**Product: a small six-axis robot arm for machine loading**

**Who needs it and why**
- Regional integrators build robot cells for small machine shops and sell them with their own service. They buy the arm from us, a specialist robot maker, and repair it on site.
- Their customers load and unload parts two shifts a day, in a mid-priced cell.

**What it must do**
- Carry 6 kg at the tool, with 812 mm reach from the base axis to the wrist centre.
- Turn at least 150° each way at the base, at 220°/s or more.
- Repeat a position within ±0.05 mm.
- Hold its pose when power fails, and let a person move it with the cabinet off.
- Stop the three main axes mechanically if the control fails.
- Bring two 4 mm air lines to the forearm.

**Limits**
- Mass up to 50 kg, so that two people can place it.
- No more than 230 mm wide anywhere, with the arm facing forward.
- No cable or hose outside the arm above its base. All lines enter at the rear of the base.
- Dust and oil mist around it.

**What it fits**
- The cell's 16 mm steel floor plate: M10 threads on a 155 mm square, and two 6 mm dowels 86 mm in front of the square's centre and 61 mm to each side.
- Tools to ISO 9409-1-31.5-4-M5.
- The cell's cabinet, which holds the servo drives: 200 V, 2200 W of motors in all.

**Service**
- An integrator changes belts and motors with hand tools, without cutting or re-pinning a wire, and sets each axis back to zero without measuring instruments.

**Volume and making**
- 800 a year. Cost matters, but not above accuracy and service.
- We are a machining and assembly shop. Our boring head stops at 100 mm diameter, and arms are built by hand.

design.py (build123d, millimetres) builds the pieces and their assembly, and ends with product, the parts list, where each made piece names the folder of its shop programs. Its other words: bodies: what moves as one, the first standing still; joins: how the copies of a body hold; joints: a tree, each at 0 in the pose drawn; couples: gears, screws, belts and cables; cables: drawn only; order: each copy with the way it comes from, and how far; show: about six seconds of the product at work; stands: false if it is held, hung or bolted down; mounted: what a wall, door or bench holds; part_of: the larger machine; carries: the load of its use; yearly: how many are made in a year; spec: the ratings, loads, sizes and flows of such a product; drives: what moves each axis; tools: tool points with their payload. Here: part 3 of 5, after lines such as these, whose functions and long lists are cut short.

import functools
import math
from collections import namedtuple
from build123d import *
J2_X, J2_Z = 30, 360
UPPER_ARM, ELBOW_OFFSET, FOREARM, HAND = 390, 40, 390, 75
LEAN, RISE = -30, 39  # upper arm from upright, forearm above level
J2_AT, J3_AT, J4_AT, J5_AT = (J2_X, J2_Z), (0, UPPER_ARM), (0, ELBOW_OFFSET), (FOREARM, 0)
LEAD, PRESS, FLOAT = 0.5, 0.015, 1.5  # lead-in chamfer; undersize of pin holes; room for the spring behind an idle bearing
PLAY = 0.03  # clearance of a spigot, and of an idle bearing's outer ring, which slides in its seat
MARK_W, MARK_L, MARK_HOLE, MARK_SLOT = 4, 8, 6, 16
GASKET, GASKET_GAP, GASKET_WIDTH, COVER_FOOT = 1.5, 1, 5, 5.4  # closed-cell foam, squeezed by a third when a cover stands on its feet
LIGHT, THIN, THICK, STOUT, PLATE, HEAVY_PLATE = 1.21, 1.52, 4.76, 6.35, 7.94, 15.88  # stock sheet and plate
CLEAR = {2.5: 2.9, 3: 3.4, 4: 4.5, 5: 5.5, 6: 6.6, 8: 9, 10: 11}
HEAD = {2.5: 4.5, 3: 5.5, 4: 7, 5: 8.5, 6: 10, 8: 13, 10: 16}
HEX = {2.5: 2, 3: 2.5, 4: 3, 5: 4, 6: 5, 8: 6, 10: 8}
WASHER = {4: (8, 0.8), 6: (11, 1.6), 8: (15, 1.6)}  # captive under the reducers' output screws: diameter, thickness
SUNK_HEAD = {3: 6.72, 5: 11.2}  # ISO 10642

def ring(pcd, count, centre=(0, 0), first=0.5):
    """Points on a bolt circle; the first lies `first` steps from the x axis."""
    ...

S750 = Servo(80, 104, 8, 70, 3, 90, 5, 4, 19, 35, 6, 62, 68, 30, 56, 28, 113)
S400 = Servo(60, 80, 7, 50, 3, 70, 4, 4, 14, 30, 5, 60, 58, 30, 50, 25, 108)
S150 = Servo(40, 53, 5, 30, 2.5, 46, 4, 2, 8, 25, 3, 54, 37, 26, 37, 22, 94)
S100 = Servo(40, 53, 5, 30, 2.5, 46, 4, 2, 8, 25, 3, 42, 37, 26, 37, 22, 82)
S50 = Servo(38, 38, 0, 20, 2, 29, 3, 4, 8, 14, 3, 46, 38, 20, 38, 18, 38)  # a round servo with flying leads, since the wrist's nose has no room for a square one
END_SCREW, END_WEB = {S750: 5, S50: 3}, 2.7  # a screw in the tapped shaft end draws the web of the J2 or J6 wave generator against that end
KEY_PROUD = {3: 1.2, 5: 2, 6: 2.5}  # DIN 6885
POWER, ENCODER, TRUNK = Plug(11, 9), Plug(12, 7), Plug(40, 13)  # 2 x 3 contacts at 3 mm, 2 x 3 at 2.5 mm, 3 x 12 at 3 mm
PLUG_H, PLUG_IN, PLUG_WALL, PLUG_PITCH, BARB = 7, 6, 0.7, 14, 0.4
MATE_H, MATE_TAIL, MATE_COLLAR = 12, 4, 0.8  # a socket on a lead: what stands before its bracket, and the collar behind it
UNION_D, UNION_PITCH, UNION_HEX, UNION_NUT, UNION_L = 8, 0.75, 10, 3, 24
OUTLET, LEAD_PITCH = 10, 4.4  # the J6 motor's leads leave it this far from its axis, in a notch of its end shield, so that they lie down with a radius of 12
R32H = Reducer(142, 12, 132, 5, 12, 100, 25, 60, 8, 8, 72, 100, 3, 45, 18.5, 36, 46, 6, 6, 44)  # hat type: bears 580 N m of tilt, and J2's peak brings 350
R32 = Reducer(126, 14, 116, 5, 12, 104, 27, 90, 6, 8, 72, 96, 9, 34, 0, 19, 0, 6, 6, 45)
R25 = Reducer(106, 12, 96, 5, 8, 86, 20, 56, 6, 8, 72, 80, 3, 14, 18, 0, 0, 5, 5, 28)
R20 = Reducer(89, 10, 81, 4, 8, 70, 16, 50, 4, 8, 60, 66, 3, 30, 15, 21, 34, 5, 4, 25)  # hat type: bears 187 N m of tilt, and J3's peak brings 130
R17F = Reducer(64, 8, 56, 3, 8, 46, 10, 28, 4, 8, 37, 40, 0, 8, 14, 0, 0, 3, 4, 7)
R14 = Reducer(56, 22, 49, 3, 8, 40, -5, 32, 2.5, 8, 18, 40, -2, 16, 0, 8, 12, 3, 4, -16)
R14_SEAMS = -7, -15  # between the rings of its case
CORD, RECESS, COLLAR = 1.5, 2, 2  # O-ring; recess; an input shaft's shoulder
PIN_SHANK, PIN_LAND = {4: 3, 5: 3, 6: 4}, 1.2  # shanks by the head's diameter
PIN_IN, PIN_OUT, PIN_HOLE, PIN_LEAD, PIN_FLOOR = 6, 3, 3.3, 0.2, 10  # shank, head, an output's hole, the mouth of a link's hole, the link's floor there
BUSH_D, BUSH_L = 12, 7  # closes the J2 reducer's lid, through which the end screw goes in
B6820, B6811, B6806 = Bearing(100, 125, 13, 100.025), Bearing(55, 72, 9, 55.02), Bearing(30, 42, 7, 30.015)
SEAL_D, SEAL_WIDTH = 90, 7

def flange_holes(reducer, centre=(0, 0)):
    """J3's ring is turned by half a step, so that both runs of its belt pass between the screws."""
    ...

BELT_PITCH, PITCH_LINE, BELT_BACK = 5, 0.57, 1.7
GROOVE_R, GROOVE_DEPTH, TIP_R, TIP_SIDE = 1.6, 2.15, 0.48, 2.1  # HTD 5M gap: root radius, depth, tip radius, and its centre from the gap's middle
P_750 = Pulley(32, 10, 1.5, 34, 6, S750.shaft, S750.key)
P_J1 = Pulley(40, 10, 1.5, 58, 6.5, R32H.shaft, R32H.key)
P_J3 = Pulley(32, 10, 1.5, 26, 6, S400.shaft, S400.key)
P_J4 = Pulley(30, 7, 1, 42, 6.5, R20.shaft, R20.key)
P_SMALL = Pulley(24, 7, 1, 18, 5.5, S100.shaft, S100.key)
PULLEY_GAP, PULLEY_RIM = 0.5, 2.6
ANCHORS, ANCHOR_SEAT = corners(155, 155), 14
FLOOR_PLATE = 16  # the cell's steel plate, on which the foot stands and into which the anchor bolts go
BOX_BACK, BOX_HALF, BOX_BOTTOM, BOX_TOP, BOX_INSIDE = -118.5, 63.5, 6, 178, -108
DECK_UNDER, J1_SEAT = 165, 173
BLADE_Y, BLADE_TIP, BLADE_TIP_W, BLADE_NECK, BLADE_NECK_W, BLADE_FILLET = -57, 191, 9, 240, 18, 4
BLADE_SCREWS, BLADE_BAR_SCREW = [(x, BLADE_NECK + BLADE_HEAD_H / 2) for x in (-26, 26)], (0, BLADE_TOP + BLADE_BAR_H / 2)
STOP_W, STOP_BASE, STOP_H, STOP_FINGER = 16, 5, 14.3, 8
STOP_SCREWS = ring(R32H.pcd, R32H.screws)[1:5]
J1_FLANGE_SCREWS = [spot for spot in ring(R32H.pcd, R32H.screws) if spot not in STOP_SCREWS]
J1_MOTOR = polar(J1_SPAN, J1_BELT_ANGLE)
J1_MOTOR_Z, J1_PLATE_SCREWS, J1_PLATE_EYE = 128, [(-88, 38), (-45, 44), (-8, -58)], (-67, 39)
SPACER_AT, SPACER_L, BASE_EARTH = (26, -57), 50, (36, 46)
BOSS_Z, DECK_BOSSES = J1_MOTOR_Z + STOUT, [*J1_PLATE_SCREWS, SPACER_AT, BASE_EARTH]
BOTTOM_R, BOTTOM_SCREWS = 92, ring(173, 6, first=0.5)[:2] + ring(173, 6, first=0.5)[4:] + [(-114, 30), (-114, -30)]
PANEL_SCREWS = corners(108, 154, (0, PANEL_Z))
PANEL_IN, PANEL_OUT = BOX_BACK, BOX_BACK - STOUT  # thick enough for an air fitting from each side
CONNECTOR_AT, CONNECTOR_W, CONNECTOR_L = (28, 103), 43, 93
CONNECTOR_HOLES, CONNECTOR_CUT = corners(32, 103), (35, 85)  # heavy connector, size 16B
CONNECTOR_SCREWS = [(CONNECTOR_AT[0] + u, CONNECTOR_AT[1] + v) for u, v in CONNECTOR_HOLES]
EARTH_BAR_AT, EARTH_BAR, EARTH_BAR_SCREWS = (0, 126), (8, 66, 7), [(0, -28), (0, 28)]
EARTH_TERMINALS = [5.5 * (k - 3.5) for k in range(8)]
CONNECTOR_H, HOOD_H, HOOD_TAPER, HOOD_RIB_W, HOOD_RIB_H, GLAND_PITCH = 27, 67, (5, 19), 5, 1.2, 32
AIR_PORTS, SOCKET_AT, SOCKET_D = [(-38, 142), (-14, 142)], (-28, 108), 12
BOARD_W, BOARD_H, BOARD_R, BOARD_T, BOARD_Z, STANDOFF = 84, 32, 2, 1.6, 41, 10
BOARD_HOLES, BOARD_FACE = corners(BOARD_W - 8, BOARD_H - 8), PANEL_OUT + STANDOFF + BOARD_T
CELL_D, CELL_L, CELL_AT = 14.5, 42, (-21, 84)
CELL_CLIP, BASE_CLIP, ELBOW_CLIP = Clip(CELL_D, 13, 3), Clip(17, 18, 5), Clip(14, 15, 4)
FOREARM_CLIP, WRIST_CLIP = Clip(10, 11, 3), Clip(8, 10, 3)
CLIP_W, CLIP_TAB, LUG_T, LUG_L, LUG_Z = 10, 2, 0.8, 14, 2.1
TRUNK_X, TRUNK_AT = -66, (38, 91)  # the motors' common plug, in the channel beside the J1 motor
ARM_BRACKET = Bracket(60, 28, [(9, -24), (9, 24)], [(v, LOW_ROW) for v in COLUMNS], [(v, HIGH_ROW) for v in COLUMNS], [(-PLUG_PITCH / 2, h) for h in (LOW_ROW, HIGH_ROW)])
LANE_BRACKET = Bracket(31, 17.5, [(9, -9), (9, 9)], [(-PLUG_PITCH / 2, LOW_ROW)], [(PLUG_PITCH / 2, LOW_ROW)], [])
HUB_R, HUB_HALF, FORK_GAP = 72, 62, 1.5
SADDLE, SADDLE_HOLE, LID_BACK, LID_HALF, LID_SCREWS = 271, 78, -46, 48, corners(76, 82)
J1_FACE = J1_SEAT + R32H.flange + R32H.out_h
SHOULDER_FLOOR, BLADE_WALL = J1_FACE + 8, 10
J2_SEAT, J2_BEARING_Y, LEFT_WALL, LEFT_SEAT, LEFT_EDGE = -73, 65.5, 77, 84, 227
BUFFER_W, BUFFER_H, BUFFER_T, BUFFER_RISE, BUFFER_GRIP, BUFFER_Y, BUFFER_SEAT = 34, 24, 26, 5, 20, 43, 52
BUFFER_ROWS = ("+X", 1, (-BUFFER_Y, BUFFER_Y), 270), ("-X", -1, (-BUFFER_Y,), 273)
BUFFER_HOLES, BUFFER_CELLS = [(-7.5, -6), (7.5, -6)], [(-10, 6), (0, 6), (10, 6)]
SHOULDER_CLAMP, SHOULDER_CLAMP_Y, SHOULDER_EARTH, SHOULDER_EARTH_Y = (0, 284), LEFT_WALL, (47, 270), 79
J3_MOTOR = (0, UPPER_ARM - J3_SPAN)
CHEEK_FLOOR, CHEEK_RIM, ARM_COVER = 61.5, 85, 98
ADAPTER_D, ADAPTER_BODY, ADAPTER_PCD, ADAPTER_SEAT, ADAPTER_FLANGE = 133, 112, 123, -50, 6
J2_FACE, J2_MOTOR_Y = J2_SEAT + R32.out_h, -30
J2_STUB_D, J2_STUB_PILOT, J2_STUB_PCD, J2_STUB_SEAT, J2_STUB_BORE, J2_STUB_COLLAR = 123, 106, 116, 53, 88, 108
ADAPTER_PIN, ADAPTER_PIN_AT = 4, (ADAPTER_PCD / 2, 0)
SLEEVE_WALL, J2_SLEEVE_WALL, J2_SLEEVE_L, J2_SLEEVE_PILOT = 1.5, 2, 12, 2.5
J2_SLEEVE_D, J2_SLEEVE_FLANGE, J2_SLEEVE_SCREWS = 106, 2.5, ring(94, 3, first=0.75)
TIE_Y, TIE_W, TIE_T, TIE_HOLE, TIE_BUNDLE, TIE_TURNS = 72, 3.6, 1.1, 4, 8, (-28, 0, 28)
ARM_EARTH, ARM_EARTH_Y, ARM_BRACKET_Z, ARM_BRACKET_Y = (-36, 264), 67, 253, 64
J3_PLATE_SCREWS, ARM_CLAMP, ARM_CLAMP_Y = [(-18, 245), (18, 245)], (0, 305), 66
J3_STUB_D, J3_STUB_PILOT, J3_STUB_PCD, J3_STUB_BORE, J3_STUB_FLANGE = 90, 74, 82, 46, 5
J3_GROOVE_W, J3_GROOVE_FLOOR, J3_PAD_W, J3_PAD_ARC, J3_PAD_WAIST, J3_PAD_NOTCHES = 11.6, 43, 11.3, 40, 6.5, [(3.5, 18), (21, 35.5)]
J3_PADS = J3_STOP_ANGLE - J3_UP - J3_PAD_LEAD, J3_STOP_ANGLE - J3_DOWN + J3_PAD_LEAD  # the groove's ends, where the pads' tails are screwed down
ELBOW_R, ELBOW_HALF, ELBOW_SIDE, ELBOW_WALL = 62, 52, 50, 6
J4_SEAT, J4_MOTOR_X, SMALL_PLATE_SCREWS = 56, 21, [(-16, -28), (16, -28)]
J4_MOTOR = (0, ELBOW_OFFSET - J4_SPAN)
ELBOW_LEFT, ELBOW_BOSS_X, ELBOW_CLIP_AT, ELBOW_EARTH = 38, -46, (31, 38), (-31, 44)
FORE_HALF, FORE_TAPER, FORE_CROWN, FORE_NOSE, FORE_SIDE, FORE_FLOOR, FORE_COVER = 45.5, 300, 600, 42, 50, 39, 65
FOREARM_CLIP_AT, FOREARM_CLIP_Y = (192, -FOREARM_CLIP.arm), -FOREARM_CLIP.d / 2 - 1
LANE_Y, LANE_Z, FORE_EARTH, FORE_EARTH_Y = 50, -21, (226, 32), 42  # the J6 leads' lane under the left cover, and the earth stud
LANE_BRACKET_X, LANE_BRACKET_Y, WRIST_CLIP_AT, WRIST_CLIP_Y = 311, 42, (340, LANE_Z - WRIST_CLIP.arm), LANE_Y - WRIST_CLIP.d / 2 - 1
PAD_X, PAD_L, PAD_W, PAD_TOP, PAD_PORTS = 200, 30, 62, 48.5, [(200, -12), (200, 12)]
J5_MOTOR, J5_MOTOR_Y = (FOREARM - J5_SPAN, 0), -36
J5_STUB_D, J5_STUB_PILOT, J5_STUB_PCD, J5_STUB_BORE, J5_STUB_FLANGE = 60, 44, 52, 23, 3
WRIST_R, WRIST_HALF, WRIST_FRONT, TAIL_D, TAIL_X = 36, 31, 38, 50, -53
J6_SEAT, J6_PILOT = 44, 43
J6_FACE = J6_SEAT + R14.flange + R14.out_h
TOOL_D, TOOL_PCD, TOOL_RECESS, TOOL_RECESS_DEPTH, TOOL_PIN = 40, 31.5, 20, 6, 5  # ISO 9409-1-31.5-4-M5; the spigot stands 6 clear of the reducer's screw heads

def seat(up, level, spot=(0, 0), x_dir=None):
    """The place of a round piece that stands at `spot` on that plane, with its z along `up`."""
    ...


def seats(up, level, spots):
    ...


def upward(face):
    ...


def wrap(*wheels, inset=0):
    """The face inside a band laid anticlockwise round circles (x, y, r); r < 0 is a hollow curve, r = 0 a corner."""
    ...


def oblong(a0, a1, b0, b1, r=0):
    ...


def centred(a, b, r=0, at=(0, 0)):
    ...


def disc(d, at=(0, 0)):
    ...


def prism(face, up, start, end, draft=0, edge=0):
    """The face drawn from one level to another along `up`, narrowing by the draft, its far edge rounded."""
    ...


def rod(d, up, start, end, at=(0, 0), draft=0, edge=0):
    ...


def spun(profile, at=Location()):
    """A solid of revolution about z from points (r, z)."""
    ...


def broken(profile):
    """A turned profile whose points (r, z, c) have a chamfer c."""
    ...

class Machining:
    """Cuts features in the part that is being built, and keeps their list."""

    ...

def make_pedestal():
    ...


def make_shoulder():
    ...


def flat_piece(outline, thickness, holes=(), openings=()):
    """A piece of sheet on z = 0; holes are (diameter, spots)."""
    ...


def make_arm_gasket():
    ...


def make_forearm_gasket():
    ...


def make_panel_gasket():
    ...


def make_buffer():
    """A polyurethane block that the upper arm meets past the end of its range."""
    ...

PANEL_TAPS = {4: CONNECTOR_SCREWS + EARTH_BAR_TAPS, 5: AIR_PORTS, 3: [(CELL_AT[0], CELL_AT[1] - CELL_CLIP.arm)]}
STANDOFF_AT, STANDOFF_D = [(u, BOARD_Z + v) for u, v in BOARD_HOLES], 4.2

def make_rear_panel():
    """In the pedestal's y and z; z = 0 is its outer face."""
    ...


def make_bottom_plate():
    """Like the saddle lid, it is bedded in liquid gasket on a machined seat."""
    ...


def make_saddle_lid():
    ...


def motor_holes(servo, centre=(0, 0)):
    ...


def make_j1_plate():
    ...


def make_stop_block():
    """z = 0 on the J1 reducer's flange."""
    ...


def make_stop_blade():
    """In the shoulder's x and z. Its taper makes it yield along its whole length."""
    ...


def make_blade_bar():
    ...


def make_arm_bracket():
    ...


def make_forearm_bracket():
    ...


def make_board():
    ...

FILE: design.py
# ================================================================ turned pieces: profiles (r, z, chamfer)
def turned(profile):
    """Revolves a profile in the part that is being built."""
    with BuildSketch(Plane.XZ) as section:
        Polygon(*broken(profile), align=None)
    revolve(section.sketch, axis=Axis.Z)


# z = 0 on the hub's seat, +z into the arm
J2_ADAPTER = [(25, J2_FACE - ADAPTER_SEAT), (R32.out_d / 2, J2_FACE - ADAPTER_SEAT), (R32.out_d / 2, -ADAPTER_FLANGE, LEAD), (ADAPTER_D / 2, -ADAPTER_FLANGE, LEAD), (ADAPTER_D / 2, 0, 0.3),
              ((ADAPTER_BODY - PLAY) / 2, 0), ((ADAPTER_BODY - PLAY) / 2, J2_MOTOR_Y - ADAPTER_SEAT, 1), (S750.pilot / 2, J2_MOTOR_Y - ADAPTER_SEAT, LEAD),
              (S750.pilot / 2, J2_MOTOR_Y - ADAPTER_SEAT - 4), (25, J2_MOTOR_Y - ADAPTER_SEAT - 4)]
J2_OUTPUT_SCREWS, J2_HEAD_Y = ring(R32.out_pcd, R32.out_screws), J2_MOTOR_Y - 8


def make_j2_adapter():
    top, floor = J2_MOTOR_Y - ADAPTER_SEAT, J2_FACE - ADAPTER_SEAT
    with BuildPart() as part:
        cut = Machining(part)
        turned(J2_ADAPTER)
        cut.spot_face("output screw heads", "+Z", top, J2_HEAD_Y - ADAPTER_SEAT, WASHER[R32.out_screw][0] + 0.5, J2_OUTPUT_SCREWS)
        cut.drill("output screws", "+Z", J2_HEAD_Y - ADAPTER_SEAT, floor, CLEAR[6], J2_OUTPUT_SCREWS)
        cut.tap("motor", "+Z", top, top - 10, S750.screw, motor_holes(S750))
        cut.drill("hub screws", "+Z", 0, -ADAPTER_FLANGE, CLEAR[5], ring(ADAPTER_PCD, 12))
        cut.pin_hole("hub dowel", "+Z", 0, -ADAPTER_FLANGE, ADAPTER_PIN, ADAPTER_PIN_AT)
        cut.pin_hole("output dowel", "+Z", top, floor, R32.pin, (R32.pin_r, 0))
    return cut.finished()


# z = 0 on the hub's seat, +z outward
J2_STUB_SHOULDER = J2_BEARING_Y - J2_STUB_SEAT
J2_STUB = [(J2_STUB_BORE / 2, -4, 1.5), ((J2_STUB_PILOT - PLAY) / 2, -4, LEAD), ((J2_STUB_PILOT - PLAY) / 2, 0), (J2_STUB_D / 2, 0, 0.3), (J2_STUB_D / 2, 5, LEAD), (J2_STUB_COLLAR / 2, 5), (J2_STUB_COLLAR / 2, J2_STUB_SHOULDER),
           (B6820.journal / 2, J2_STUB_SHOULDER), (B6820.journal / 2, J2_STUB_SHOULDER + B6820.width, 1), (J2_STUB_BORE / 2, J2_STUB_SHOULDER + B6820.width, LEAD)]
CLAW_D, CLAW_H, CLAW_DAM = 25, 3, 2


def make_j2_stub():
    with BuildPart() as part:
        cut = Machining(part)
        turned(J2_STUB)
        cut.drill("screws", "-Z", 0, 5, CLEAR[4], ring(J2_STUB_PCD, 6))
        cut.tap("sleeve", "+Z", J2_STUB_SHOULDER + B6820.width, J2_STUB_SHOULDER + B6820.width - 6.5, 3, J2_SLEEVE_SCREWS)
        # A puller's claws reach behind the bearing's inner ring from the bore; the collar stays closed round them.
        cut.undercut("claw pockets", "+Z", J2_STUB_SHOULDER, J2_STUB_SHOULDER - CLAW_H, CLAW_D, ring(J2_STUB_COLLAR - 2 * CLAW_DAM - CLAW_D, 2, first=0))
    return cut.finished()


def stub_profile(d, flange, pilot, bore, wall, bearing, sunk):
    """A hollow stub that is screwed to a fork's cheek from outside; z = 0 on the cheek, +z inward."""
    shoulder, spigot, journal, collar = wall + FORK_GAP + sunk, (pilot - PLAY) / 2, bearing.journal / 2, bearing.bore / 2 + 2
    return [(bore / 2, -flange, 2), (d / 2, -flange, LEAD), (d / 2, 0, 0.3), (spigot, 0), (spigot, wall - 0.5, LEAD), (collar, wall - 0.5), (collar, shoulder),
            (journal, shoulder), (journal, shoulder + bearing.width, LEAD), (bore / 2, shoulder + bearing.width, 1.5)]


J3_STUB = stub_profile(J3_STUB_D, J3_STUB_FLANGE, J3_STUB_PILOT, J3_STUB_BORE, CHEEK_FLOOR - ELBOW_HALF - FORK_GAP, B6811, 1)
J5_STUB = stub_profile(J5_STUB_D, J5_STUB_FLANGE, J5_STUB_PILOT, J5_STUB_BORE, FORE_FLOOR - WRIST_HALF - FORK_GAP, B6806, 0)


def make_j3_stub():
    with BuildPart() as part:
        cut = Machining(part)
        turned(J3_STUB)
        cut.drill("screws", "-Z", -J3_STUB_FLANGE, 0, CLEAR[4], ring(J3_STUB_PCD, 6))
        cut.tap("jacking holes", "-Z", -J3_STUB_FLANGE, 0, 4, ring(J3_STUB_PCD, 2, first=0), through=True)
    return cut.finished()


def make_j5_stub():
    with BuildPart() as part:
        cut = Machining(part)
        turned(J5_STUB)
        cut.drill("screws", "-Z", -J5_STUB_FLANGE, 0, CLEAR[3], ring(J5_STUB_PCD, 4))
        cut.tap("jacking holes", "-Z", -J5_STUB_FLANGE, 0, 3, ring(J5_STUB_PCD, 2, first=0), through=True)
    return cut.finished()


# z = 0 on the wrist's nose
J6_ADAPTER_T = J6_SEAT - WRIST_FRONT
J6_ADAPTER = [(S50.pilot / 2, 0, 0.3), (S50.frame / 2 + 0.5, 0), (S50.frame / 2 + 0.5, -2), ((J6_PILOT - PLAY) / 2, -2, 0.3), ((J6_PILOT - PLAY) / 2, 0), (R14.d / 2, 0, 0.3), (R14.d / 2, J6_ADAPTER_T, 0.3),
              ((R14.cover_d - PLAY) / 2, J6_ADAPTER_T), ((R14.cover_d - PLAY) / 2, J6_ADAPTER_T + 1.8, 0.3), (S50.pilot / 2, J6_ADAPTER_T + 1.8, 0.3)]
J6_MOTOR_HEAD = 4.3


def make_j6_adapter():
    with BuildPart() as part:
        cut = Machining(part)
        turned(J6_ADAPTER)
        cut.spot_face("motor screw heads", "+Z", J6_ADAPTER_T + 1.8, J6_MOTOR_HEAD, 6.2, motor_holes(S50))
        cut.drill("motor screws", "+Z", J6_MOTOR_HEAD, 0, CLEAR[3], motor_holes(S50))
        cut.drill("reducer screws", "+Z", J6_ADAPTER_T, 0, CLEAR[3], ring(R14.pcd, R14.screws))
    return cut.finished()


# z = 0 on the J6 output; the outer face is ISO 9409-1-31.5-4-M5
TOOL_T = HAND - J6_FACE
TOOL_FLANGE = [(0, -1.8), ((R14.recess - PLAY) / 2, -1.8, 0.3), ((R14.recess - PLAY) / 2, 0), (TOOL_D / 2, 0, 0.3), (TOOL_D / 2, TOOL_T, LEAD), (TOOL_RECESS / 2, TOOL_T, LEAD),
               (TOOL_RECESS / 2, TOOL_T - TOOL_RECESS_DEPTH), (0, TOOL_T - TOOL_RECESS_DEPTH)]
TOOL_HEAD = TOOL_T - 3


def make_tool_flange():
    with BuildPart() as part:
        cut = Machining(part)
        turned(TOOL_FLANGE)
        cut.spot_face("screw heads", "+Z", TOOL_T, TOOL_HEAD, 5, ring(R14.out_pcd, R14.out_screws))
        cut.drill("output screws", "+Z", TOOL_HEAD, 0, CLEAR[2.5], ring(R14.out_pcd, R14.out_screws))
        cut.tap("tool screws", "+Z", TOOL_T, 0, 5, ring(TOOL_PCD, 4), through=True)
        cut.ream("tool pin", "+Z", TOOL_T, 0, TOOL_PIN, [(TOOL_PCD / 2, 0)], through=True)
        cut.pin_hole("output dowel", "+Z", TOOL_T, 0, R14.pin, (R14.pin_r, 0))
        cut.mark("+Z", TOOL_T, TOOL_T - MARK_L, (0, TOOL_D / 2 + 1), (0, TOOL_D / 2 + 5))
    return cut.finished()

def sleeve_profile(reducer, wall):
    """Keeps the harness off the turning input shaft; its flange lies in the output's recess, z = 0 on the output face."""
    r, end = reducer.bore / 2 - 0.5, -(reducer.out_h + reducer.flange + reducer.cover + reducer.shaft_l + 4)
    return [(r - wall, end, 0.4), (r, end, 0.3), (r, -RECESS), (reducer.recess / 2 - 0.1, -RECESS), (reducer.recess / 2 - 0.1, 0, 0.3), (r - wall, 0, 1)]


J1_SLEEVE, J4_SLEEVE = sleeve_profile(R32H, SLEEVE_WALL), sleeve_profile(R20, 1.25)
# It keeps the moving harness off the J2 stub, and is screwed to the stub's end, z = 0. Its pilot has room to grow when warm, and behind it there is room for the ties.
J2_SLEEVE_Y, J2_SLEEVE_R, J2_SLEEVE_FIT = J2_BEARING_Y + B6820.width, J2_STUB_BORE / 2 - 1.5, J2_STUB_BORE / 2 - 0.2
J2_SLEEVE_BORE = J2_SLEEVE_R - J2_SLEEVE_WALL
J2_SLEEVE = [(J2_SLEEVE_BORE, -J2_SLEEVE_L, 1), (J2_SLEEVE_R, -J2_SLEEVE_L, 0.4), (J2_SLEEVE_R, -J2_SLEEVE_PILOT), (J2_SLEEVE_FIT, -J2_SLEEVE_PILOT, 0.4), (J2_SLEEVE_FIT, 0),
             (J2_SLEEVE_D / 2, 0), (J2_SLEEVE_D / 2, J2_SLEEVE_FLANGE, 1.5), (J2_SLEEVE_BORE, J2_SLEEVE_FLANGE, 1.5)]
TIE_LEGS = [side * (TIE_BUNDLE + TIE_T) / 2 for side in (-1, 1)]


def make_j1_sleeve():
    with BuildPart() as part:
        turned(J1_SLEEVE)
    return part.part


def make_j2_sleeve():
    with BuildPart() as part:
        turned(J2_SLEEVE)
        add([Rot(0, 0, turn) * rod(TIE_HOLE, "+Y", 0, J2_STUB_BORE, (x, TIE_Y - J2_SLEEVE_Y)) for turn in TIE_TURNS for x in TIE_LEGS], mode=Mode.SUBTRACT)
        with Locations(*[(*spot, J2_SLEEVE_FLANGE) for spot in J2_SLEEVE_SCREWS]):
            CounterSinkHole(CLEAR[3] / 2, SUNK_HEAD[3] / 2, counter_sink_angle=90)
    return part.part


def make_j4_sleeve():
    with BuildPart() as part:
        turned(J4_SLEEVE)
    return part.part


def tip_radius(pulley):
    return pulley.teeth * BELT_PITCH / math.tau - PITCH_LINE


def tooth_levels(pulley):
    return pulley.hub + pulley.flange, pulley.hub + pulley.flange + pulley.face


def pulley_profile(pulley):
    """z = 0 at the hub's end."""
    r, (start, end) = tip_radius(pulley), tooth_levels(pulley)
    rim = [(r + PULLEY_RIM, pulley.hub, 0.3), (r + PULLEY_RIM, start), (r, start), (r, end)]
    return [(pulley.bore / 2, 0, 0.3), (pulley.hub_d / 2, 0, 0.3), (pulley.hub_d / 2, pulley.hub), *rim, (pulley.bore / 2, end, 0.3)]


def groove_radius(pulley):
    return tip_radius(pulley) - GROOVE_DEPTH + GROOVE_R


def tooth_gap(pulley):
    """On the x axis: a round root, flared flanks and rounded tips."""
    r = tip_radius(pulley)
    tip = math.sqrt((r - TIP_R) ** 2 - TIP_SIDE ** 2)
    return wrap((r + 0.3, 4.5, 0), (tip, TIP_SIDE, -TIP_R), (groove_radius(pulley), 0, GROOVE_R), (tip, -TIP_SIDE, -TIP_R), (r + 0.3, -4.5, 0))


def key_outline(shaft, key, play=0):
    return oblong(shaft / 2 - 2, shaft / 2 + KEY_PROUD[key] + play, -key / 2, key / 2)


def set_screw_tips(pulley):
    """One set screw bears on the key, the other on the shaft."""
    return ("+X", pulley.bore / 2 + KEY_PROUD[pulley.key]), ("+Y", pulley.bore / 2)


@functools.cache
def make_pulley(pulley):
    start, end = tooth_levels(pulley)
    with BuildPart() as part:
        cut = Machining(part)
        turned(pulley_profile(pulley))
        with BuildSketch(Plane.XY.offset(start)):
            with PolarLocations(0, pulley.teeth):
                add(tooth_gap(pulley))
        extrude(amount=end - start, mode=Mode.SUBTRACT)
        add(prism(key_outline(pulley.bore, pulley.key, 0.2), "+Z", 0, end), mode=Mode.SUBTRACT)
        for up, tip in set_screw_tips(pulley):
            cut.tap("set screw", up, pulley.hub_d / 2, tip - 0.5, 3, [(0, pulley.hub / 2)], through=True)
    return cut.finished()


def make_j1_motor_pulley():
    return make_pulley(P_750)


def make_j1_pulley():
    return make_pulley(P_J1)


def make_j3_pulley():
    return make_pulley(P_J3)


def make_j4_pulley():
    return make_pulley(P_J4)


def make_small_pulley():
    return make_pulley(P_SMALL)


# ================================================================ bought pieces
def hexagon(across):
    return Face(Wire.make_polygon(ring(across / math.cos(math.pi / 6), 6, first=0)))


@functools.cache
def make_cap_screw(size, length):
    """ISO 4762."""
    with BuildPart() as screw:
        turned([(0, -length), (size / 2, -length, 0.1 * size), (size / 2, 0), (HEAD[size] / 2, 0), (HEAD[size] / 2, size, 0.1 * size), (0, size)])
        add(prism(hexagon(HEX[size]), "+Z", 0.45 * size, size), mode=Mode.SUBTRACT)
    return screw.part


@functools.cache
def make_button_screw(size, length):
    """ISO 7380."""
    with BuildPart() as screw:
        turned([(0, -length), (size / 2, -length, 0.1 * size), (size / 2, 0), (0.95 * size, 0), (0.95 * size, 0.1 * size), (0.78 * size, 0.37 * size), (0.45 * size, 0.55 * size), (0, 0.55 * size)])
        add(prism(hexagon(0.65 * size), "+Z", 0.2 * size, size), mode=Mode.SUBTRACT)
    return screw.part


@functools.cache
def make_washer_screw(size, length):
    """ISO 4762 with a captive washer, whose underside is z = 0."""
    d, t = WASHER[size]
    with BuildPart() as screw:
        turned([(0, t - length), (size / 2, t - length, 0.1 * size), (size / 2, 0), (d / 2, 0), (d / 2, t), (HEAD[size] / 2, t), (HEAD[size] / 2, t + size, 0.1 * size), (0, t + size)])
        add(prism(hexagon(HEX[size]), "+Z", t + 0.45 * size, t + size), mode=Mode.SUBTRACT)
    return screw.part


@functools.cache
def make_sunk_screw(size, length):
    """ISO 10642."""
    r, head = size / 2, SUNK_HEAD[size] / 2
    with BuildPart() as screw:
        turned([(0, -length), (r, -length, 0.1 * size), (r, r - head), (head, 0), (0, 0)])
        add(prism(hexagon(r + 0.5), "-Z", 0, -0.46 * size), mode=Mode.SUBTRACT)
    return screw.part


@functools.cache
def make_set_screw(size, length):
    """ISO 4026."""
    with BuildPart() as screw:
        turned([(0, -length), (size / 2, -length, 0.12 * size), (size / 2, 0), (0, 0)])
        add(prism(hexagon(size / 2), "+Z", -0.4 * length, 0), mode=Mode.SUBTRACT)
    return screw.part


@functools.cache
def make_dowel(d, length):
    return spun(broken([(0, 0), (d / 2, 0, 0.1 * d), (d / 2, length, 0.1 * d), (0, length)]))


@functools.cache
def make_diamond_pin(d):
    """Its shoulder is z = 0. The head stands above it, relieved to two lands on the y axis."""
    r, shank, land = d / 2, PIN_SHANK[d] / 2, PIN_LAND / 2
    with BuildPart() as pin:
        turned([(0, 0), (r, 0), (r, PIN_OUT, LEAD), (0, PIN_OUT)])
        with BuildSketch() as diamond:
            Polygon((land, r), (-land, r), (-shank - 0.3, 0), (-land, -r), (land, -r), (shank + 0.3, 0), align=None)
        extrude(diamond.sketch, amount=PIN_OUT, mode=Mode.INTERSECT)
        turned([(0, -PIN_IN), (shank, -PIN_IN, LEAD), (shank, 0), (0, 0)])
    return pin.part


@functools.cache
def make_tube(bore, d, length):
    """A washer, a bush or a standoff."""
    return spun([(bore / 2, 0), (d / 2, 0), (d / 2, length), (bore / 2, length)])


def race(bearing, play=0):  # the balls are drawn as a ridge on the inner ring
    r, w = 0.3 * bearing.bore + 0.2 * bearing.d + play, bearing.width
    return [(r, 0), (r, 0.3 * w - play), (r + 1, 0.3 * w - play), (r + 1, 0.7 * w + play), (r, 0.7 * w + play), (r, w)]


def make_inner_ring(bearing):
    return spun(broken([(bearing.bore / 2, 0, LEAD), *race(bearing), (bearing.bore / 2, bearing.width, LEAD)]))


def make_outer_ring(bearing):
    return spun(broken([(bearing.d / 2, 0, LEAD), (bearing.d / 2, bearing.width, LEAD), *race(bearing, 0.05)[::-1]]))


@functools.cache
def make_o_ring(bore):
    return Solid.make_torus((bore + CORD) / 2, CORD / 2)


def make_lip_seal():
    r, big = R20.out_d / 2, SEAL_D / 2
    return spun([(r, 1.5), (r + 1.5, 0.5), (r + 2.5, 5), (big - 1.5, 5), (big - 1.5, 0), (big, 0), (big, SEAL_WIDTH), (r + 0.8, SEAL_WIDTH), (r, 2.5)])


def make_belt(driven, driver, span):  # its teeth are not drawn
    """Its back, along x from the driven pulley; z = 0 at its edge."""
    wheels = (0, 0, tip_radius(driven)), (span, 0, tip_radius(driver))
    return flat_piece(wrap(*wheels, inset=-BELT_BACK), driven.face - 1, openings=[wrap(*wheels)])


# A servo's flange is on z = 0, its shaft points along +z and its sockets along +x.
def socket_floor(servo):
    return servo.encoder_d / 2 - PLUG_H - 2


def socket_seats(servo):
    """Of the power plug and the encoder plug."""
    return seats("+X", socket_floor(servo), [(k * PLUG_PITCH / 2, -servo.socket) for k in (-1, 1)])


def sockets(servo):
    flat = prism(centred(servo.frame, 24, 0, (0, -servo.socket)), "+X", socket_floor(servo), servo.frame)
    return [flat, *[place * plug_room(plug) for place, plug in zip(socket_seats(servo), (POWER, ENCODER))]]


def plug_section(plug, play=0):
    a, b = [size / 2 - PLUG_WALL + play for size in plug]
    return wrap((a - 1, -b, 0), (a, 1 - b, 0), (a, b, 0), (-a, b, 0), (-a, -b, 0))


def plug_room(plug):
    """A keyed hole under z = 0, with a recess for the latch."""
    return prism(plug_section(plug, 0.05), "+Z", -PLUG_IN, 1).fuse(prism(centred(4, 2, 0, (0, plug.thickness / 2 - PLUG_WALL)), "+Z", -PLUG_IN, 1.3 - PLUG_IN))


@functools.cache
def make_plug(kind):
    side = kind.thickness / 2 - PLUG_WALL
    with BuildPart() as plug:
        add(prism(plug_section(kind), "+Z", -PLUG_IN, 0))
        add(prism(centred(4, 2.4, 0, (0, side)), "+Z", -PLUG_IN, 0), mode=Mode.SUBTRACT)
        latch = wrap((side - 0.6, 0, 0), (side - 0.6, -PLUG_IN, 0), (side, -PLUG_IN, 0), (side + BARB, 1.2 - PLUG_IN, 0), (side, 1.2 - PLUG_IN, 0), (side, 0, 0))
        add(prism(latch, "+X", -1.5, 1.5))
        add(prism(centred(*kind, 1.5), "+Z", 0, PLUG_H, edge=1))
    return plug.part


@functools.cache
def make_mate(kind):
    """The socket on a lead. It snaps into a bracket from behind, whose back is z = 0."""
    side, root = kind.width / 2, MATE_H - PLUG_IN + LIGHT
    with BuildPart() as mate:
        add([prism(centred(*kind, 0.5), "+Z", 0, LIGHT + MATE_H), prism(centred(*[size + 2 * MATE_COLLAR for size in kind], 1), "-Z", 0, -MATE_TAIL)])
        add(Pos(0, 0, LIGHT + MATE_H) * plug_room(kind), mode=Mode.SUBTRACT)
        arm = wrap((side - 0.6, root, 0), (side - 0.6, LIGHT + 0.1, 0), (side + BARB + 0.1, LIGHT + 0.1, 0), (side, LIGHT + 2, 0), (side, root, 0))
        for turn in (0, 180):
            add(Rot(0, 0, turn) * prism(centred(2.4, 4, 0, (side, 0)), "+Z", LIGHT - 0.4, root - 0.5), mode=Mode.SUBTRACT)
            add(Rot(0, 0, turn) * prism(arm, "+Y", -1.5, 1.5))
    return mate.part


@functools.cache
def make_air_union():
    """For 4 mm tube at both ends; its collar lies under z = 0."""
    with BuildPart() as union:
        add([rod(UNION_D, "+Z", -MATE_TAIL, UNION_L - MATE_TAIL), prism(hexagon(UNION_HEX), "-Z", 0, -UNION_NUT)])
        Hole(2)
    return union.part


@functools.cache
def make_stator(servo):
    with BuildPart() as case:
        add(rod(servo.corner, "-Z", 0, -servo.stator))
        if servo.flange:
            add(prism(centred(servo.frame, servo.frame), "-Z", 0, -servo.stator), mode=Mode.INTERSECT)
            add([prism(wrap((x, y, HEAD[servo.screw] / 2 + 0.6), (1.5 * x, 1.5 * y, HEAD[servo.screw])), "-Z", -servo.flange, -servo.stator) for x, y in ring(servo.pcd, 4)], mode=Mode.SUBTRACT)
            add([rod(CLEAR[servo.screw], "-Z", 0, -servo.flange, spot) for spot in motor_holes(servo)], mode=Mode.SUBTRACT)
        else:
            add([rod(servo.screw, "-Z", 0, -7, spot) for spot in motor_holes(servo)], mode=Mode.SUBTRACT)
            add(prism(oblong(-LEAD_PITCH - 0.3, LEAD_PITCH + 0.3, -servo.stator - 3, 3 - servo.socket, 2), "+X", OUTLET, servo.frame), mode=Mode.SUBTRACT)
        add(spun(broken([(0, 0), (servo.pilot / 2, 0), (servo.pilot / 2, servo.spigot, 0.3), (0, servo.spigot)])))
        add([rod(servo.shaft + 0.1, "+Z", -servo.stator, servo.spigot), rod(servo.frame / 2 + 1, "-Z", -9, 15 - servo.stator)], mode=Mode.SUBTRACT)
    return case.part


@functools.cache
def make_rotor(servo):
    with BuildPart() as rotor:
        r, drum, tail = servo.shaft / 2, servo.frame / 4, -servo.stator - servo.brake - 3
        turned([(0, tail), (r, tail), (r, 15.2 - servo.stator), (drum, 15.2 - servo.stator), (drum, -9.2), (r, -9.2), (r, servo.shaft_l, LEAD), (0, servo.shaft_l)])
        add(prism(key_outline(servo.shaft, servo.key), "+Z", servo.spigot + 3, servo.shaft_l - 1))
        if servo in END_SCREW:
            add(rod(END_SCREW[servo], "-Z", servo.shaft_l, servo.shaft_l - 3 * END_SCREW[servo]), mode=Mode.SUBTRACT)
    return rotor.part


@functools.cache
def make_brake(servo):
    end = -servo.stator - servo.brake
    return spun(broken([(servo.shaft / 2 + 0.05, end), (servo.brake_d / 2, end, 0.5), (servo.brake_d / 2, -servo.stator), (servo.shaft / 2 + 0.05, -servo.stator)]))


@functools.cache
def make_encoder(servo):
    start = -servo.stator - servo.brake
    with BuildPart() as encoder:
        add(rod(servo.encoder_d, "-Z", start, start - servo.encoder, edge=1.5))
        add(rod(servo.shaft + 1, "-Z", start, start - 3.5), mode=Mode.SUBTRACT)
        if servo.flange:
            add(sockets(servo), mode=Mode.SUBTRACT)
    return encoder.part


# A reducer's flange lies under z = 0 and its output face at z = out_h.
def cup_radius(reducer):
    return min(reducer.out_d, reducer.cover_d - 8 * (reducer.out_h > 0)) / 2


def output_plate(reducer):
    return min(2 * reducer.out_screw + 1, reducer.out_h - 1) if reducer.out_h > 0 else 6


@functools.cache
def make_reducer_housing(reducer):
    """Rigid ring, outer race of the crossed-roller bearing and input cover."""
    r, back, cavity = reducer.d / 2, -reducer.flange - reducer.cover, cup_radius(reducer) + 0.5
    floor, hole = (back + BUSH_L, BUSH_D / 2) if reducer is R32 else (back + 1.5, reducer.shaft / 2 + COLLAR * (reducer.shaft_l > 0) + 0.05)
    with BuildPart() as housing:
        step = [(reducer.cover_d / 2, back), (reducer.cover_d / 2, -reducer.flange, 0.4 * (reducer.cover < 0))] if reducer.cover else []
        turned([(hole, back), *step, (r, -reducer.flange, LEAD), (r, 0, LEAD), (cavity, 0), (cavity, floor), (hole, floor)])
        add([rod(CLEAR[reducer.screw], "-Z", 0, -reducer.flange, spot) for spot in flange_holes(reducer)], mode=Mode.SUBTRACT)
        if reducer is R14:
            add([spun([(r - 0.4, z), (r, z - 0.4), (r, z + 0.4)]) for z in R14_SEAMS], mode=Mode.SUBTRACT)
            add(prism(centred(MARK_W, reducer.d / 2, 0, (0, r)), "-Z", 0, -1), mode=Mode.SUBTRACT)  # J6's zero mark
    return housing.part


@functools.cache
def make_reducer_output(reducer):
    """Flexible cup and inner race."""
    r, top, cup = reducer.out_d / 2, reducer.out_h, cup_radius(reducer)
    rim, web = -reducer.flange - reducer.cover + (BUSH_L + 0.5 if reducer is R32 else 2), top - output_plate(reducer)
    hole = reducer.shaft / 2 + 0.05 if reducer is R32 else reducer.bore / 2
    with BuildPart() as output:
        collar = [(cup, 0.3), (r, 0.3)] if r > cup else []
        recess = [(reducer.recess / 2, top, 0.4), (reducer.recess / 2, top - RECESS), (hole, top - RECESS)] if reducer.recess else [(hole, top)]
        turned([(cup - 1, rim), (cup, rim), *collar, (r, top, LEAD), *recess, (hole, web), (cup - 1, web)])
        add([rod(reducer.out_screw, "-Z", top, web + 0.4, spot) for spot in ring(reducer.out_pcd, reducer.out_screws)], mode=Mode.SUBTRACT)
        add(rod(reducer.pin + PRESS, "-Z", top, top - PIN_HOLE, (reducer.pin_r, 0)), mode=Mode.SUBTRACT)
        if reducer.o_ring:
            add(Pos(0, 0, top - 0.8 * CORD) * make_tube(reducer.o_ring - 0.4, reducer.o_ring + 2 * CORD + 0.6, CORD), mode=Mode.SUBTRACT)
    return output.part


SHAFT_END = {R32: J2_MOTOR_Y - S750.shaft_l - J2_SEAT, R14: WRIST_FRONT + S50.shaft_l - J6_SEAT - R14.flange}  # of a motor that sits in the wave generator


@functools.cache
def make_wave_generator(reducer):
    """Cam, thin bearing and input shaft: with a key and a shoulder for a pulley, or with a keyway and a web for a motor's shaft."""
    cam, back, web = cup_radius(reducer) - 1.1, -reducer.flange - reducer.cover, reducer.out_h - output_plate(reducer)
    low = back + (BUSH_L + 0.5 if reducer is R32 else 2)
    start, end = (low, reducer.out_h - 2) if reducer is R32 else (back - reducer.shaft_l, web - 0.3)
    with BuildPart() as generator:
        add([rod(reducer.shaft, "+Z", start, end), rod(2 * cam, "+Z", low, min(low + cam / 3, web - 0.5))])
        if reducer.shaft_l:
            add([rod(reducer.shaft + 2 * COLLAR, "+Z", back - PULLEY_GAP, low), prism(key_outline(reducer.shaft, reducer.key), "+Z", start + 0.5, back - 1)])
        if reducer.bore:
            add(rod(reducer.bore, "+Z", start, end), mode=Mode.SUBTRACT)
        if reducer in SHAFT_END:
            servo, mouth, inward = (S750, end, -1) if reducer is R32 else (S50, start, 1)
            add(prism(key_outline(reducer.bore, reducer.key, 0.2), "+Z", mouth, SHAFT_END[reducer]), mode=Mode.SUBTRACT)
            add(Pos(0, 0, SHAFT_END[reducer]) * make_tube(CLEAR[END_SCREW[servo]], reducer.bore, inward * END_WEB))
    return generator.part


# The connector, its hood and the other fittings of the panel stand on z = 0, long side along y.
INSERT, LEVER_Y = (CONNECTOR_CUT[0] - 1, CONNECTOR_CUT[1] - 1), CONNECTOR_L / 2 - 12.5


def make_connector():
    with BuildPart() as housing:
        add(prism(centred(CONNECTOR_W, CONNECTOR_L + 20, 4), "+Z", 0, 4))
        add(prism(centred(CONNECTOR_W, CONNECTOR_L, 5), "+Z", 4, CONNECTOR_H))
        add(prism(centred(*INSERT, 2), "+Z", -STOUT, CONNECTOR_H + 8))
        add([rod(CLEAR[4], "+Z", 0, 4, spot) for spot in CONNECTOR_HOLES], mode=Mode.SUBTRACT)
        add([rod(5, "+X", -24, 24, (k * LEVER_Y, 14)) for k in (-1, 1)])
    return housing.part


@functools.cache
def make_latch():
    """One of the connector's two levers, closed over the hood's pins."""
    with BuildPart() as latch:
        cheek = wrap((LEVER_Y, 14, 6), (LEVER_Y + 14, 30, 5), (LEVER_Y + 14, 40, 5), (LEVER_Y - 2, 37, 6))
        add([prism(cheek, "+X", k * 22, k * 23.5) for k in (-1, 1)])
        add(prism(centred(2, 12, 0.5, (LEVER_Y + 16, 35)), "+X", -23, 23))
        add([prism(wrap((y, z, 2.5), (y - 15, z, 2.5)), "+X", -25, 25) for y, z in ((LEVER_Y, 14), (LEVER_Y - 2, CONNECTOR_H + 10))], mode=Mode.SUBTRACT)
    return latch.part


def make_hood():
    def tapered(width, length, top, r):
        return Solid.make_loft([(Pos(0, 0, z) * centred(width - u, length - v, r)).outer_wire() for z, u, v in ((14, 0, 0), (top, *HOOD_TAPER))], ruled=True)

    with BuildPart() as hood:
        add([prism(centred(CONNECTOR_W, CONNECTOR_L, 5), "+Z", 0, 14), tapered(CONNECTOR_W, CONNECTOR_L, HOOD_H, 5)])
        add([rod(5, "+X", -21.9, 21.9, (k * (LEVER_Y - 2), 10)) for k in (-1, 1)])
        foot, top = CONNECTOR_W / 2 + HOOD_RIB_H, (CONNECTOR_W - HOOD_TAPER[0]) / 2 + HOOD_RIB_H
        add(prism(wrap((foot, 0, 0), (foot, 14, 0), (top, HOOD_H, 0), (-top, HOOD_H, 0), (-foot, 14, 0), (-foot, 0, 0)), "+Y", -HOOD_RIB_W / 2, HOOD_RIB_W / 2))
        add([prism(centred(INSERT[0] + 0.2, INSERT[1] + 0.2, 2), "+Z", 0, 14), tapered(*INSERT, HOOD_H - 10, 2)], mode=Mode.SUBTRACT)
        add([rod(20, "+Z", HOOD_H - 10, HOOD_H, (0, k * GLAND_PITCH / 2)) for k in (-1, 1)], mode=Mode.SUBTRACT)
    return hood.part


def make_earth_bar():
    with BuildPart() as bar:
        add(prism(centred(*EARTH_BAR[:2]), "+Z", 0, EARTH_BAR[2]))
        add([rod(CLEAR[4], "+Z", 0, EARTH_BAR[2], spot) for spot in EARTH_BAR_SCREWS], mode=Mode.SUBTRACT)
        add([rod(2.6, "+Z", 2, EARTH_BAR[2], (0, v)) for v in EARTH_TERMINALS], mode=Mode.SUBTRACT)
    return bar.part


@functools.cache
def make_gland():
    with BuildPart() as gland:
        add([rod(20, "-Z", 0, -8), prism(hexagon(25), "+Z", 0, 4), rod(21, "+Z", 4, 7), prism(hexagon(25), "+Z", 7, 15), rod(24.5, "+Z", 15, 23, edge=6)])
        add(rod(11, "+Z", -8, 23), mode=Mode.SUBTRACT)
    return gland.part


def make_round_socket():
    with BuildPart() as socket:
        turned([(0, -STOUT - 6), (SOCKET_D / 2, -STOUT - 6), (SOCKET_D / 2, 0), (9, 0), (9, 3, 0.6), (5, 3), (5, -2), (0, -2)])
    return socket.part


@functools.cache
def make_thin_nut(size, across, height):
    return prism(hexagon(across), "+Z", 0, height) - rod(size, "+Z", 0, height)


@functools.cache
def make_air_elbow():
    """Its M5 thread points to -z, its port for 4 mm tube to +x."""
    with BuildPart() as elbow:
        add([rod(5, "-Z", 0, -3), prism(hexagon(8), "+Z", 0, 3), rod(8, "+Z", 3, 13, edge=1.5), rod(8, "+X", 0, 11, (0, 8))])
        add([rod(2.5, "+Z", -3, 9), rod(4, "+X", 0, 11, (0, 8))], mode=Mode.SUBTRACT)
    return elbow.part


def make_cell():
    return spun(broken([(0, -CELL_L / 2), (CELL_D / 2, -CELL_L / 2, 0.6), (CELL_D / 2, CELL_L / 2, 0.6), (0, CELL_L / 2)]))


def make_p_clip(size):
    """Its loop lies about a line parallel to the x axis, its tab on z = 0."""
    centre, half = (0, size.d / 2 + 1), CLIP_W / 2
    with BuildPart() as clip:
        add([rod(size.d + 2, "+X", -half, half, centre), prism(wrap((half, 0, 0), (-half, 0, 0), (0, -size.arm, half)), "+Z", 0, CLIP_TAB)])
        add([rod(size.d, "+X", -half, half, centre), rod(CLEAR[size.screw], "+Z", 0, CLIP_TAB, (0, -size.arm))], mode=Mode.SUBTRACT)
    return clip.part


def make_spacer():
    """M5, male to female; it stands on z = 0."""
    with BuildPart() as spacer:
        add([prism(hexagon(8), "+Z", 0, SPACER_L), rod(5, "-Z", 0, -8)])
        add(rod(5, "-Z", SPACER_L, SPACER_L - 10), mode=Mode.SUBTRACT)
    return spacer.part


@functools.cache
def make_earth_lug():
    """A ring terminal on z = 0; its barrel along +x takes the lead that comes and the lead that goes on."""
    with BuildPart() as lug:
        add([prism(wrap((0, 0, 4.75), (8, 0, 2.5)), "+Z", 0, LUG_T), prism(centred(6.6, 4, 1.9, (0, LUG_Z)), "+X", 7, LUG_L)])
        add([rod(5.3, "+Z", 0, LUG_T), prism(centred(5.4, 2.8, 1.3, (0, LUG_Z)), "+X", 9, LUG_L)], mode=Mode.SUBTRACT)
    return lug.part


@functools.cache
def make_cable_tie():
    """Through two of the J2 sleeve's holes, and round the leads inside it; its head, which lies inside, is not drawn"""

    def loop(grow):
        half = TIE_BUNDLE / 2 + grow
        return upward((oblong(-half, half, J2_SLEEVE_BORE - TIE_BUNDLE - grow, J2_STUB_BORE, 2 + grow) & disc(2 * (J2_SLEEVE_R + grow))).faces()[0])

    return flat_piece(loop(TIE_T), TIE_W, openings=[loop(0)])


# ================================================================ places
BASE = Pos(0, 0, FLOOR_PLATE)
UPPER = BASE * Pos(J2_X, 0, J2_Z) * Rot(0, LEAN, 0)
ELBOW = UPPER * Pos(0, 0, UPPER_ARM) * Rot(0, -LEAN - RISE, 0)
FORE = ELBOW * Pos(0, 0, ELBOW_OFFSET)
WRIST = FORE * Pos(FOREARM, 0, 0)
FRAMES = {"base": BASE, "shoulder": BASE, "upper arm": UPPER, "elbow": ELBOW, "forearm": FORE, "wrist": WRIST}

# Reducers, by the face of their flange; their outputs and inputs lie on the same axis.
J1_UNIT, J1_OUT = [BASE * seat("+Z", J1_SEAT + R32H.flange)] * 2
J2_UNIT, J2_OUT = BASE * seat("+Y", J2_SEAT, J2_AT), UPPER * seat("+Y", J2_SEAT)
J3_UNIT, J3_OUT = UPPER * seat("+Y", -CHEEK_FLOOR, J3_AT), ELBOW * seat("+Y", -CHEEK_FLOOR)
J4_UNIT, J4_OUT = [FORE * seat("+X", J4_SEAT + R20.flange)] * 2
J5_UNIT, J5_OUT = [WRIST * seat("+Y", -FORE_FLOOR)] * 2
J6_UNIT, J6_OUT = [WRIST * seat("+X", J6_SEAT + R14.flange)] * 2
# Servos, by their flange
M1 = BASE * seat("+Z", J1_MOTOR_Z, J1_MOTOR)
M2 = UPPER * seat("-Y", J2_MOTOR_Y, x_dir=(0, 0, 1))
M3 = UPPER * seat("-Y", -CHEEK_FLOOR, J3_MOTOR, (0, 0, -1))
M4 = ELBOW * seat("+X", J4_MOTOR_X, J4_MOTOR, (0, 0, 1))
M5 = FORE * seat("-Y", J5_MOTOR_Y, J5_MOTOR, (-1, 0, 0))
M6 = WRIST * seat("+X", WRIST_FRONT)
MOTORS = [(M1, S750), (M2, S750), (M3, S400), (M4, S150), (M5, S100), (M6, S50)]
# Belt stages: reducer's place, reducer, its pulley; motor's place, its pulley
STAGES = [(J1_UNIT, R32H, P_J1, M1, P_750), (J3_UNIT, R25, P_J3, M3, P_J3), (J4_UNIT, R20, P_J4, M4, P_SMALL), (J5_UNIT, R17F, P_SMALL, M5, P_SMALL)]
PANEL = BASE * seat("-X", PANEL_OUT, CONNECTOR_AT)
AIR_ELBOWS = [BASE * seat("+X", PANEL_IN, port, (0, 0, -1)) for port in AIR_PORTS] + [FORE * seat("-Z", 36, port, (-1, 0, 0)) for port in PAD_PORTS]
BUFFERS = [BASE * seat(up, sign * BUFFER_SEAT, (y, z), (0, sign, 0)) for up, sign, blocks, z in BUFFER_ROWS for y in blocks]
CLAMPS = [BASE * seat("+Y", SHOULDER_CLAMP_Y, SHOULDER_CLAMP), UPPER * seat("+Y", ARM_CLAMP_Y, ARM_CLAMP, (-1, 0, 0))]
# Earth lugs and P-clips, by their screws
EARTHS = [BASE * seat("-Z", BOSS_Z, BASE_EARTH, (0.2, -1, 0)), BASE * seat("+Y", SHOULDER_EARTH_Y, SHOULDER_EARTH, (-0.3, 0, -1)), UPPER * seat("+Y", ARM_EARTH_Y, ARM_EARTH, (0, 0, -1)),
          ELBOW * seat("-X", ELBOW_BOSS_X, ELBOW_EARTH), FORE * seat("+Y", FORE_EARTH_Y, FORE_EARTH, (-0.3, 0, -1))]
CLIPS = [(BASE * seat("-Z", BOSS_Z - SPACER_L, SPACER_AT, (-1, 0, 0)), BASE_CLIP), (ELBOW * seat("-X", ELBOW_BOSS_X, ELBOW_CLIP_AT, (0, 0, -1)), ELBOW_CLIP),
         *[(FORE * seat("+Y", top, at, (-1, 0, 0)), size) for at, top, size in ((FOREARM_CLIP_AT, FOREARM_CLIP_Y, FOREARM_CLIP), (WRIST_CLIP_AT, WRIST_CLIP_Y, WRIST_CLIP))]]
UPPER_LUG = EARTHS[2] * Pos(0, 0, LUG_T) * Rot(0, 0, 180)  # where the upper harness starts, on the lower one's last lug
BRACKETS = [(UPPER * seat("+Y", ARM_BRACKET_Y, (0, ARM_BRACKET_Z), (0, 0, -1)), ARM_BRACKET), (FORE * seat("+Y", LANE_BRACKET_Y, (LANE_BRACKET_X, LANE_Z), (-1, 0, 0)), LANE_BRACKET)]
# Sockets and unions on the brackets: those of J4, J5 and J6 in the upper arm, then those of the J6 motor
MATES = {kind: [place * s for place, bracket in BRACKETS for s in seats("+X", 0, getattr(bracket, kind))] for kind in ("power", "encoder", "air")}
TRUNK_MATE, MOUTH = BASE * seat("-X", TRUNK_X, TRUNK_AT, (0, 0, 1)), Pos(0, 0, LIGHT + MATE_H)
EARTH_BAR_PLACE = BASE * seat("+X", PANEL_IN, EARTH_BAR_AT)
STOP_PADS = [ELBOW * seat("-Y", J3_GROOVE_FLOOR + PLATE) * Rot(0, 0, J3_PADS[0]), ELBOW * seat("+Y", J3_GROOVE_FLOOR) * Rot(0, 0, -J3_PADS[1])]
J4_PLATE, J5_PLATE = ELBOW * seat("+X", J4_MOTOR_X, J4_MOTOR), FORE * seat("-Y", J5_MOTOR_Y, J5_MOTOR, (0, 0, -1))


def on(place, up, level, spots):
    return [place * s for s in seats(up, level, spots)]


def flange_screws(place, reducer, up):
    return on(place, up, 0 if up == "+Z" else -reducer.flange, flange_holes(reducer))


def output_screws(place, reducer, grip):
    return on(place, "+Z", reducer.out_h + grip, ring(reducer.out_pcd, reducer.out_screws))


def o_ring_at(place, reducer):
    return place * Pos(0, 0, reducer.out_h - 0.4 * CORD)


def dowel_at(place, reducer):
    return place * seat("-Z", reducer.out_h, (reducer.pin_r, 0))


def driven_at(place, reducer, driven, *_):
    """Against the input shaft's shoulder: a hollow reducer takes the hub's end, the others the toothed end."""
    shoulder = -reducer.flange - reducer.cover - PULLEY_GAP
    return place * (seat("-Z", shoulder) if reducer.bore else seat("+Z", shoulder - tooth_levels(driven)[1]))


def driver_at(place, reducer, driven, motor, driver):
    teeth = (motor.inverse() * driven_at(place, reducer, driven) * Pos(0, 0, sum(tooth_levels(driven)) / 2)).position.Z
    return motor * Pos(0, 0, teeth - sum(tooth_levels(driver)) / 2)


def belt_at(place, reducer, driven, motor, _):
    pulley = driven_at(place, reducer, driven)
    toward = (pulley.inverse() * motor).position
    return pulley * Pos(0, 0, tooth_levels(driven)[0] + 0.5) * Rot(0, 0, math.degrees(math.atan2(toward.Y, toward.X)))


def set_screws_at(place, pulley):
    return [place * seat(up, tip + 4, (0, pulley.hub / 2)) for up, tip in set_screw_tips(pulley)]


def clip_at(place, size):
    return place * Pos(0, size.arm, 0)


def plugs_at(kind):
    """On the motors of J1 to J5, then on the brackets."""
    return [*[place * socket_seats(servo)[kind == "encoder"] for place, servo in MOTORS[:5]], *[place * MOUTH for place in MATES[kind]]]


if __name__ == "__main__":
    cap, button, washer_cap = make_cap_screw, make_button_screw, make_washer_screw
    arm_gasket, forearm_gasket = make_arm_gasket(), make_forearm_gasket()
    squeeze = (GASKET - GASKET_GAP) / 2
    washer_4, washer_5 = make_tube(4.3, 9, 0.8), make_tube(5.3, 10, 1)
    assembly = Compound(children=[
        # pedestal and J1
        BASE * make_pedestal(),  # Pedestal-1
        *[at * cap(10, 30) for at in on(BASE, "+Z", ANCHOR_SEAT, ANCHORS)],  # Anchor bolt
        BASE * seat("+Z", BOX_BOTTOM - THIN) * make_bottom_plate(),  # Bottom plate-1
        *[at * button(3, 6) for at in on(BASE, "-Z", BOX_BOTTOM - THIN, BOTTOM_SCREWS)],  # Bottom screw
        J1_UNIT * make_reducer_housing(R32H),  # Hollow 32 housing-1
        J1_OUT * make_reducer_output(R32H),  # Hollow 32 output-1
        J1_UNIT * make_wave_generator(R32H),  # Hollow 32 wave generator-1
        *[at * cap(5, 20) for at in on(J1_UNIT, "+Z", 0, J1_FLANGE_SCREWS)],  # J1 flange screw

        J1_UNIT * make_stop_block(),  # Stop block-1
        *[at * make_sunk_screw(5, 25) for at in on(J1_UNIT, "+Z", STOP_BASE, STOP_SCREWS)],  # Stop block screw
        *[at * washer_cap(8, 22) for at in output_screws(J1_OUT, R32H, SHOULDER_FLOOR - J1_FACE)],  # J1 output screw
        o_ring_at(J1_OUT, R32H) * make_o_ring(R32H.o_ring),  # Large O-ring-1
        BASE * seat("+Z", J1_FACE) * make_j1_sleeve(),  # J1 sleeve-1
        BASE * seat("+Z", J1_MOTOR_Z) * make_j1_plate(),  # J1 motor plate-1
        *[at * washer_5 for at in on(BASE, "-Z", J1_MOTOR_Z, J1_PLATE_SCREWS)],  # J1 plate washer
        *[at * cap(5, 16) for at in on(BASE, "-Z", J1_MOTOR_Z - 1, J1_PLATE_SCREWS)],  # J1 plate screw
        *[at * cap(5, 14) for at in on(M1, "-Z", -S750.flange, motor_holes(S750))],  # J1 motor screw
        # rear panel
        BASE * seat("+X", PANEL_IN - squeeze) * make_panel_gasket(),  # Panel gasket-1
        BASE * seat("+X", PANEL_OUT) * make_rear_panel(),  # Rear panel-1
        *[at * button(4, 12) for at in on(BASE, "-X", PANEL_OUT, PANEL_SCREWS)],  # Panel screw
        PANEL * make_connector(),  # Connector-1
        *[at * cap(4, 10) for at in on(BASE, "-X", PANEL_OUT - 4, CONNECTOR_SCREWS)],  # Connector screw
        *[PANEL * Rot(0, 0, turn) * make_latch() for turn in (0, 180)],  # Latch
        PANEL * Pos(0, 0, CONNECTOR_H) * make_hood(),  # Hood-1
        *[PANEL * Pos(0, k * GLAND_PITCH / 2, CONNECTOR_H + HOOD_H) * make_gland() for k in (-1, 1)],  # Gland
        BASE * seat("-X", PANEL_OUT, SOCKET_AT) * make_round_socket(),  # Brake release socket-1
        BASE * seat("+X", PANEL_IN, SOCKET_AT) * make_thin_nut(SOCKET_D, 16, 3),  # Socket nut-1
        EARTH_BAR_PLACE * make_earth_bar(),  # Earth bar-1
        *[at * cap(4, 12) for at in on(EARTH_BAR_PLACE, "+Z", EARTH_BAR[2], EARTH_BAR_SCREWS)],  # Earth bar screw
        *[at * make_air_elbow() for at in AIR_ELBOWS],  # Air elbow
        *[at * make_tube(3, STANDOFF_D, STANDOFF) for at in on(BASE, "+X", PANEL_OUT, STANDOFF_AT)],  # Standoff
        BASE * seat("+X", PANEL_OUT + STANDOFF, (0, BOARD_Z)) * make_board(),  # Junction board-1
        *[at * cap(3, 8) for at in on(BASE, "+X", BOARD_FACE, STANDOFF_AT)],  # Board screw
        BASE * seat("+Y", CELL_AT[0], (PANEL_IN + 1 + CELL_D / 2, CELL_AT[1])) * make_cell(),  # Cell-1
        BASE * seat("+X", PANEL_IN, CELL_AT) * make_p_clip(CELL_CLIP),  # Cell clip-1
        BASE * seat("+X", PANEL_IN + CLIP_TAB, PANEL_TAPS[3][0]) * cap(3, 8),  # Clip screw-1
        # earth, and the harness's clips
        *[at * make_earth_lug() for at in (*EARTHS, UPPER_LUG)],  # Earth lug
        *[at * Pos(0, 0, LUG_T) * cap(5, 8) for at in (*EARTHS[:2], UPPER_LUG, *EARTHS[3:])],  # Earth screw
        BASE * seat("-Z", BOSS_Z, SPACER_AT) * make_spacer(),  # Spacer-1
        clip_at(*CLIPS[0]) * make_p_clip(BASE_CLIP),  # Base clip-1
        clip_at(*CLIPS[1]) * make_p_clip(ELBOW_CLIP),  # Elbow clip-1
        clip_at(*CLIPS[2]) * make_p_clip(FOREARM_CLIP),  # Forearm clip-1
        clip_at(*CLIPS[3]) * make_p_clip(WRIST_CLIP),  # Wrist clip-1
        CLIPS[0][0] * Pos(0, 0, CLIP_TAB) * cap(5, 10),  # Base clip screw-1
        CLIPS[1][0] * Pos(0, 0, CLIP_TAB) * cap(4, 10),  # Elbow clip screw-1
        CLIPS[2][0] * Pos(0, 0, CLIP_TAB) * cap(3, 8),  # Clip screw-2
        CLIPS[3][0] * Pos(0, 0, CLIP_TAB) * cap(3, 8),  # Clip screw-3
        # where the harness parts
        TRUNK_MATE * make_mate(TRUNK),  # Trunk socket-1
        TRUNK_MATE * MOUTH * make_plug(TRUNK),  # Trunk plug-1
        BRACKETS[0][0] * make_arm_bracket(),  # Arm bracket-1
        BRACKETS[1][0] * make_forearm_bracket(),  # Forearm bracket-1
        *[at * button(3, 6) for place, bracket in BRACKETS for at in on(place, "+Z", LIGHT, bracket.screws)],  # Bracket screw
        *[at * make_mate(POWER) for at in MATES["power"]],  # Power socket
        *[at * make_mate(ENCODER) for at in MATES["encoder"]],  # Encoder socket
        *[at * make_air_union() for at in MATES["air"]],  # Air union
        *[at * Pos(0, 0, LIGHT) * make_thin_nut(UNION_D, UNION_HEX, UNION_NUT) for at in MATES["air"]],  # Union nut
        # shoulder and J2
        BASE * make_shoulder(),  # Shoulder-1
        BASE * seat("-Y", BLADE_Y) * make_stop_blade(),  # Stop blade-1
        *[at * cap(6, 25) for at in on(BASE, "-Y", BLADE_Y - HEAVY_PLATE, BLADE_SCREWS)],  # Blade screw
        BASE * seat("-Y", BLADE_Y) * make_blade_bar(),  # Blade bar-1
        BASE * seat("-Y", BLADE_Y - HEAVY_PLATE, BLADE_BAR_SCREW) * cap(4, 25),  # Blade bar screw-1
        BASE * seat("+Z", SADDLE) * make_saddle_lid(),  # Saddle lid-1
        *[at * button(3, 6) for at in on(BASE, "+Z", SADDLE + THIN, LID_SCREWS)],  # Lid screw
        *[at * make_buffer() for at in BUFFERS],  # Buffer
        *[at * cap(5, 30) for place in BUFFERS for at in on(place, "+Z", BUFFER_GRIP, BUFFER_HOLES)],  # Buffer screw
        J2_UNIT * make_reducer_housing(R32),  # Size 32 housing-1
        J2_OUT * make_reducer_output(R32),  # Size 32 output-1
        J2_OUT * Rot(0, 0, -90) * make_wave_generator(R32),  # Size 32 wave generator-1
